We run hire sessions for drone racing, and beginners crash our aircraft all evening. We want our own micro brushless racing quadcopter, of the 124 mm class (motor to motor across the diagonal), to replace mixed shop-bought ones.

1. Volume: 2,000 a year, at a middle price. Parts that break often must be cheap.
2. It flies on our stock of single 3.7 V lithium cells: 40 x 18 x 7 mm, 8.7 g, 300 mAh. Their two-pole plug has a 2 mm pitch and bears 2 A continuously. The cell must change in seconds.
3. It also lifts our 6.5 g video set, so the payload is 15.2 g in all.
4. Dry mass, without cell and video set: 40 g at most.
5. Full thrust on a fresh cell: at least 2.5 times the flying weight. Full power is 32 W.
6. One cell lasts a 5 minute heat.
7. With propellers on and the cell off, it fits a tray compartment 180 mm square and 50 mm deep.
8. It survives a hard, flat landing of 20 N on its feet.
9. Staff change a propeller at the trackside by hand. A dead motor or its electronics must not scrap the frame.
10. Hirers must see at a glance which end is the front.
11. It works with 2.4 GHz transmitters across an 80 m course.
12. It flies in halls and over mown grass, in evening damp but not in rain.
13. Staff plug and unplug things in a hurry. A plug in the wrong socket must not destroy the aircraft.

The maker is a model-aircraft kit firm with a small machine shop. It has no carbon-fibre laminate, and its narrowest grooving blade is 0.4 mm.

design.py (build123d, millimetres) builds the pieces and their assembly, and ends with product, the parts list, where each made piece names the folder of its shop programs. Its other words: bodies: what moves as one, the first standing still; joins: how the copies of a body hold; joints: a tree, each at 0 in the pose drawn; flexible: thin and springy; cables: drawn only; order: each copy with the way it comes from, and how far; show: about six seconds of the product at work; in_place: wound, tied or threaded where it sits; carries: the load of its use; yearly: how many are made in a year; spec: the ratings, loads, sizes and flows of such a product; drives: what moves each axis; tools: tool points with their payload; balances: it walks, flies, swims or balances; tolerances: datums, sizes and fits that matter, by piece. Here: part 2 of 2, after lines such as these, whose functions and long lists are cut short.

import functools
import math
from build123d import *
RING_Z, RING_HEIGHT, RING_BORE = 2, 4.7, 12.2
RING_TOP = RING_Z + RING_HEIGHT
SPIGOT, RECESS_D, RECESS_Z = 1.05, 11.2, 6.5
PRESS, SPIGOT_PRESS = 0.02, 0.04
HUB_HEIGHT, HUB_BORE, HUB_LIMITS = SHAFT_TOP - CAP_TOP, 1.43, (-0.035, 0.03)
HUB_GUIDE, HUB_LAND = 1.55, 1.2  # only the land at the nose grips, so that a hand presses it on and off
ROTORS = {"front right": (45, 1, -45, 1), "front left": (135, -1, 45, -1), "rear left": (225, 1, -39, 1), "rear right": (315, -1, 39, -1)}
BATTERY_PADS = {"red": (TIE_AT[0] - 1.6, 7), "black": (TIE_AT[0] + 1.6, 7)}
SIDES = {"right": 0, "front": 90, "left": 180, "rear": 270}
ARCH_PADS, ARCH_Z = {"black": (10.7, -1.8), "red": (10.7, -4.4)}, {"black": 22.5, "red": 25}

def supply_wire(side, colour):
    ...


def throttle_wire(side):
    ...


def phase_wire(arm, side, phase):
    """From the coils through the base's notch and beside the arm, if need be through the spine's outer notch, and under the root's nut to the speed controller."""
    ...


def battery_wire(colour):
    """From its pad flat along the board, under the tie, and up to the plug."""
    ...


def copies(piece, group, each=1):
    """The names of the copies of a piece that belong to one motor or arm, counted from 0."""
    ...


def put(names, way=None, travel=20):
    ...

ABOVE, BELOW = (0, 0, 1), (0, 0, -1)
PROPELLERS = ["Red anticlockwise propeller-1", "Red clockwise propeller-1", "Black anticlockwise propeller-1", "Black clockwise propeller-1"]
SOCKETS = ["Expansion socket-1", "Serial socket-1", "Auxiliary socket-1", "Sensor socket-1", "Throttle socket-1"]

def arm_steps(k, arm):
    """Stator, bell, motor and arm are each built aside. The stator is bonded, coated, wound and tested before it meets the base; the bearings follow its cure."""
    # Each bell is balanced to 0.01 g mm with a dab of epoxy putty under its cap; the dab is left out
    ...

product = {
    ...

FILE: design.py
    # VBAT, 3.7 V (3.1 to 4.2), 1.4 A in a hover and 8.5 A at full throttle: cell, battery plug, two AWG 22 leads, the flight controller's inner planes,
    # which are laid out for the 16 A of all four speed controllers at their limit.
    # The plug is the one that such cells come with, and bears 2 A for good. The processor reckons the current from throttle and volts and eases the throttle
    # to keep it to 2 A rms in any minute: beyond a hover that is 2 s at 8.5 A, which warms the plug by some 10 K, or 7 s at 4.5 A.
    # +3V0, 60 mA: the flight controller's regulator, behind its own 0.5 A fuse, for processor, gyroscope and accelerometer, receiver and sockets.
    # Each speed controller, VBAT at up to 4 A: its own 4 A fuse, and a red and a black AWG 26 lead; throttle pulses by a white lead from the throttle plug.
    # Its shunt holds it to 4 A and switches a blocked rotor off after 0.2 s; a shorted bridge draws over 15 A and opens the fuse.
    # Each motor: three yellow leads from its speed controller's half bridges. It has no brake or encoder; the open phase gives the rotor's place.
    # A low cell never stops the motors: under 3.3 V at the smoothed divider the lamp flashes, and the throttle is eased so that VBAT stays over 3.1 V.
    # A half-full cell then still gives 4.5 A and twice the hover's thrust, and an empty one lets the aircraft sink.
    # Stop: disarming or loss of signal ends the throttle pulses; the battery plug is the hard disconnect.
    "cables": [
        *[battery_wire(colour) for colour in BATTERY_PADS],
        *[supply_wire(side, colour) for side in SIDES for colour in ARCH_PADS],
        *[throttle_wire(side) for side in SIDES],
        *[phase_wire(arm, side, phase) for arm, _, _, side in ROTORS.values() for phase in range(3)],
    ],
    # The flight controller gets its leads and tie on the bench; its pins are clipped to 0.5 and bed in the foam, over the film.
    # The speed controllers are soldered from below, before tape and top plate; only the pieces are listed
    "order": [
        put(["Centre plate-1"]), put(copies("Standoff", 0, 4), ABOVE), put(copies("Frame screw", 4, 4), BELOW),
        *[step for k, (arm, *_) in enumerate(ROTORS.values()) for step in arm_steps(k, arm)],
        put(copies("Adhesive pad", 0, 4), BELOW), put(copies("Speed controller", 0, 4), BELOW),
        {"put": copies("Polyimide tape", 0, 4), "in_place": "wound"}, put(["Insulating film-1"], ABOVE), put(["Foam tape-1"], ABOVE),
        {"group": "controller", "steps": [put(["Flight controller-1"]), put(SOCKETS, ABOVE), put(["Aerial-1"], BELOW),
                                          {"put": ["Cable tie-1"], "in_place": "tied"}]}, put(["@controller"], ABOVE),
        put(["Throttle plug-1"], ABOVE), put(["Battery plug-1"], ABOVE), put(["Top plate-1"], ABOVE), put(copies("Frame screw", 5, 4), ABOVE),
        put(PROPELLERS, ABOVE),
    ],
    "show": [{"move": dict(zip(ROTORS, (360, 360, 360, 360))), "seconds": 1.2},
             {"move": dict(zip(ROTORS, (1440, 1440, 1440, 1440))), "seconds": 1.2, "steady": True},
             {"move": dict(zip(ROTORS, (2160, 2160, 2880, 2880))), "seconds": 1.2, "steady": True},
             {"move": dict(zip(ROTORS, (3600, 2880, 4320, 3600))), "seconds": 1.2, "steady": True},
             {"move": dict(zip(ROTORS, (4680, 3960, 5400, 4680))), "seconds": 1.2, "steady": True}],
    # A press fit alone holds each propeller and each flux ring; the ring's bore is gauged before plating
    "tolerances": {**{name.removesuffix("-1"): {"features": [{"at": [HUB_BORE / 2, 0, HUB_HEIGHT - HUB_LAND / 2], "size": list(HUB_LIMITS)}]}
                      for name in PROPELLERS},
                   "Flux ring": {"features": [{"at": [RING_BORE / 2, 0, RING_HEIGHT - SPIGOT / 2], "size": "JS7"}]},
                   "Bell cap": {"features": [{"at": [(RING_BORE + SPIGOT_PRESS) / 2, 0, RING_TOP - SPIGOT / 2], "size": "js7"}]}},
    "carries": [{"on": ["Top plate-1"], "newtons": 0.6}],  # the payload at 4 g
    "spec": {"grams": 36, "volts": 3.7, "watts": 32,
             "loads": [*[{"on": propeller, "newtons": 0.5, "way": ABOVE} for propeller in PROPELLERS],
                       {"on": "Centre plate-1", "newtons": 20, "way": BELOW},  # a hard landing: the flying weight at 40 g
                       *[{"joint": name, "newton_metres": 0.0055} for name in ROTORS]]},
}
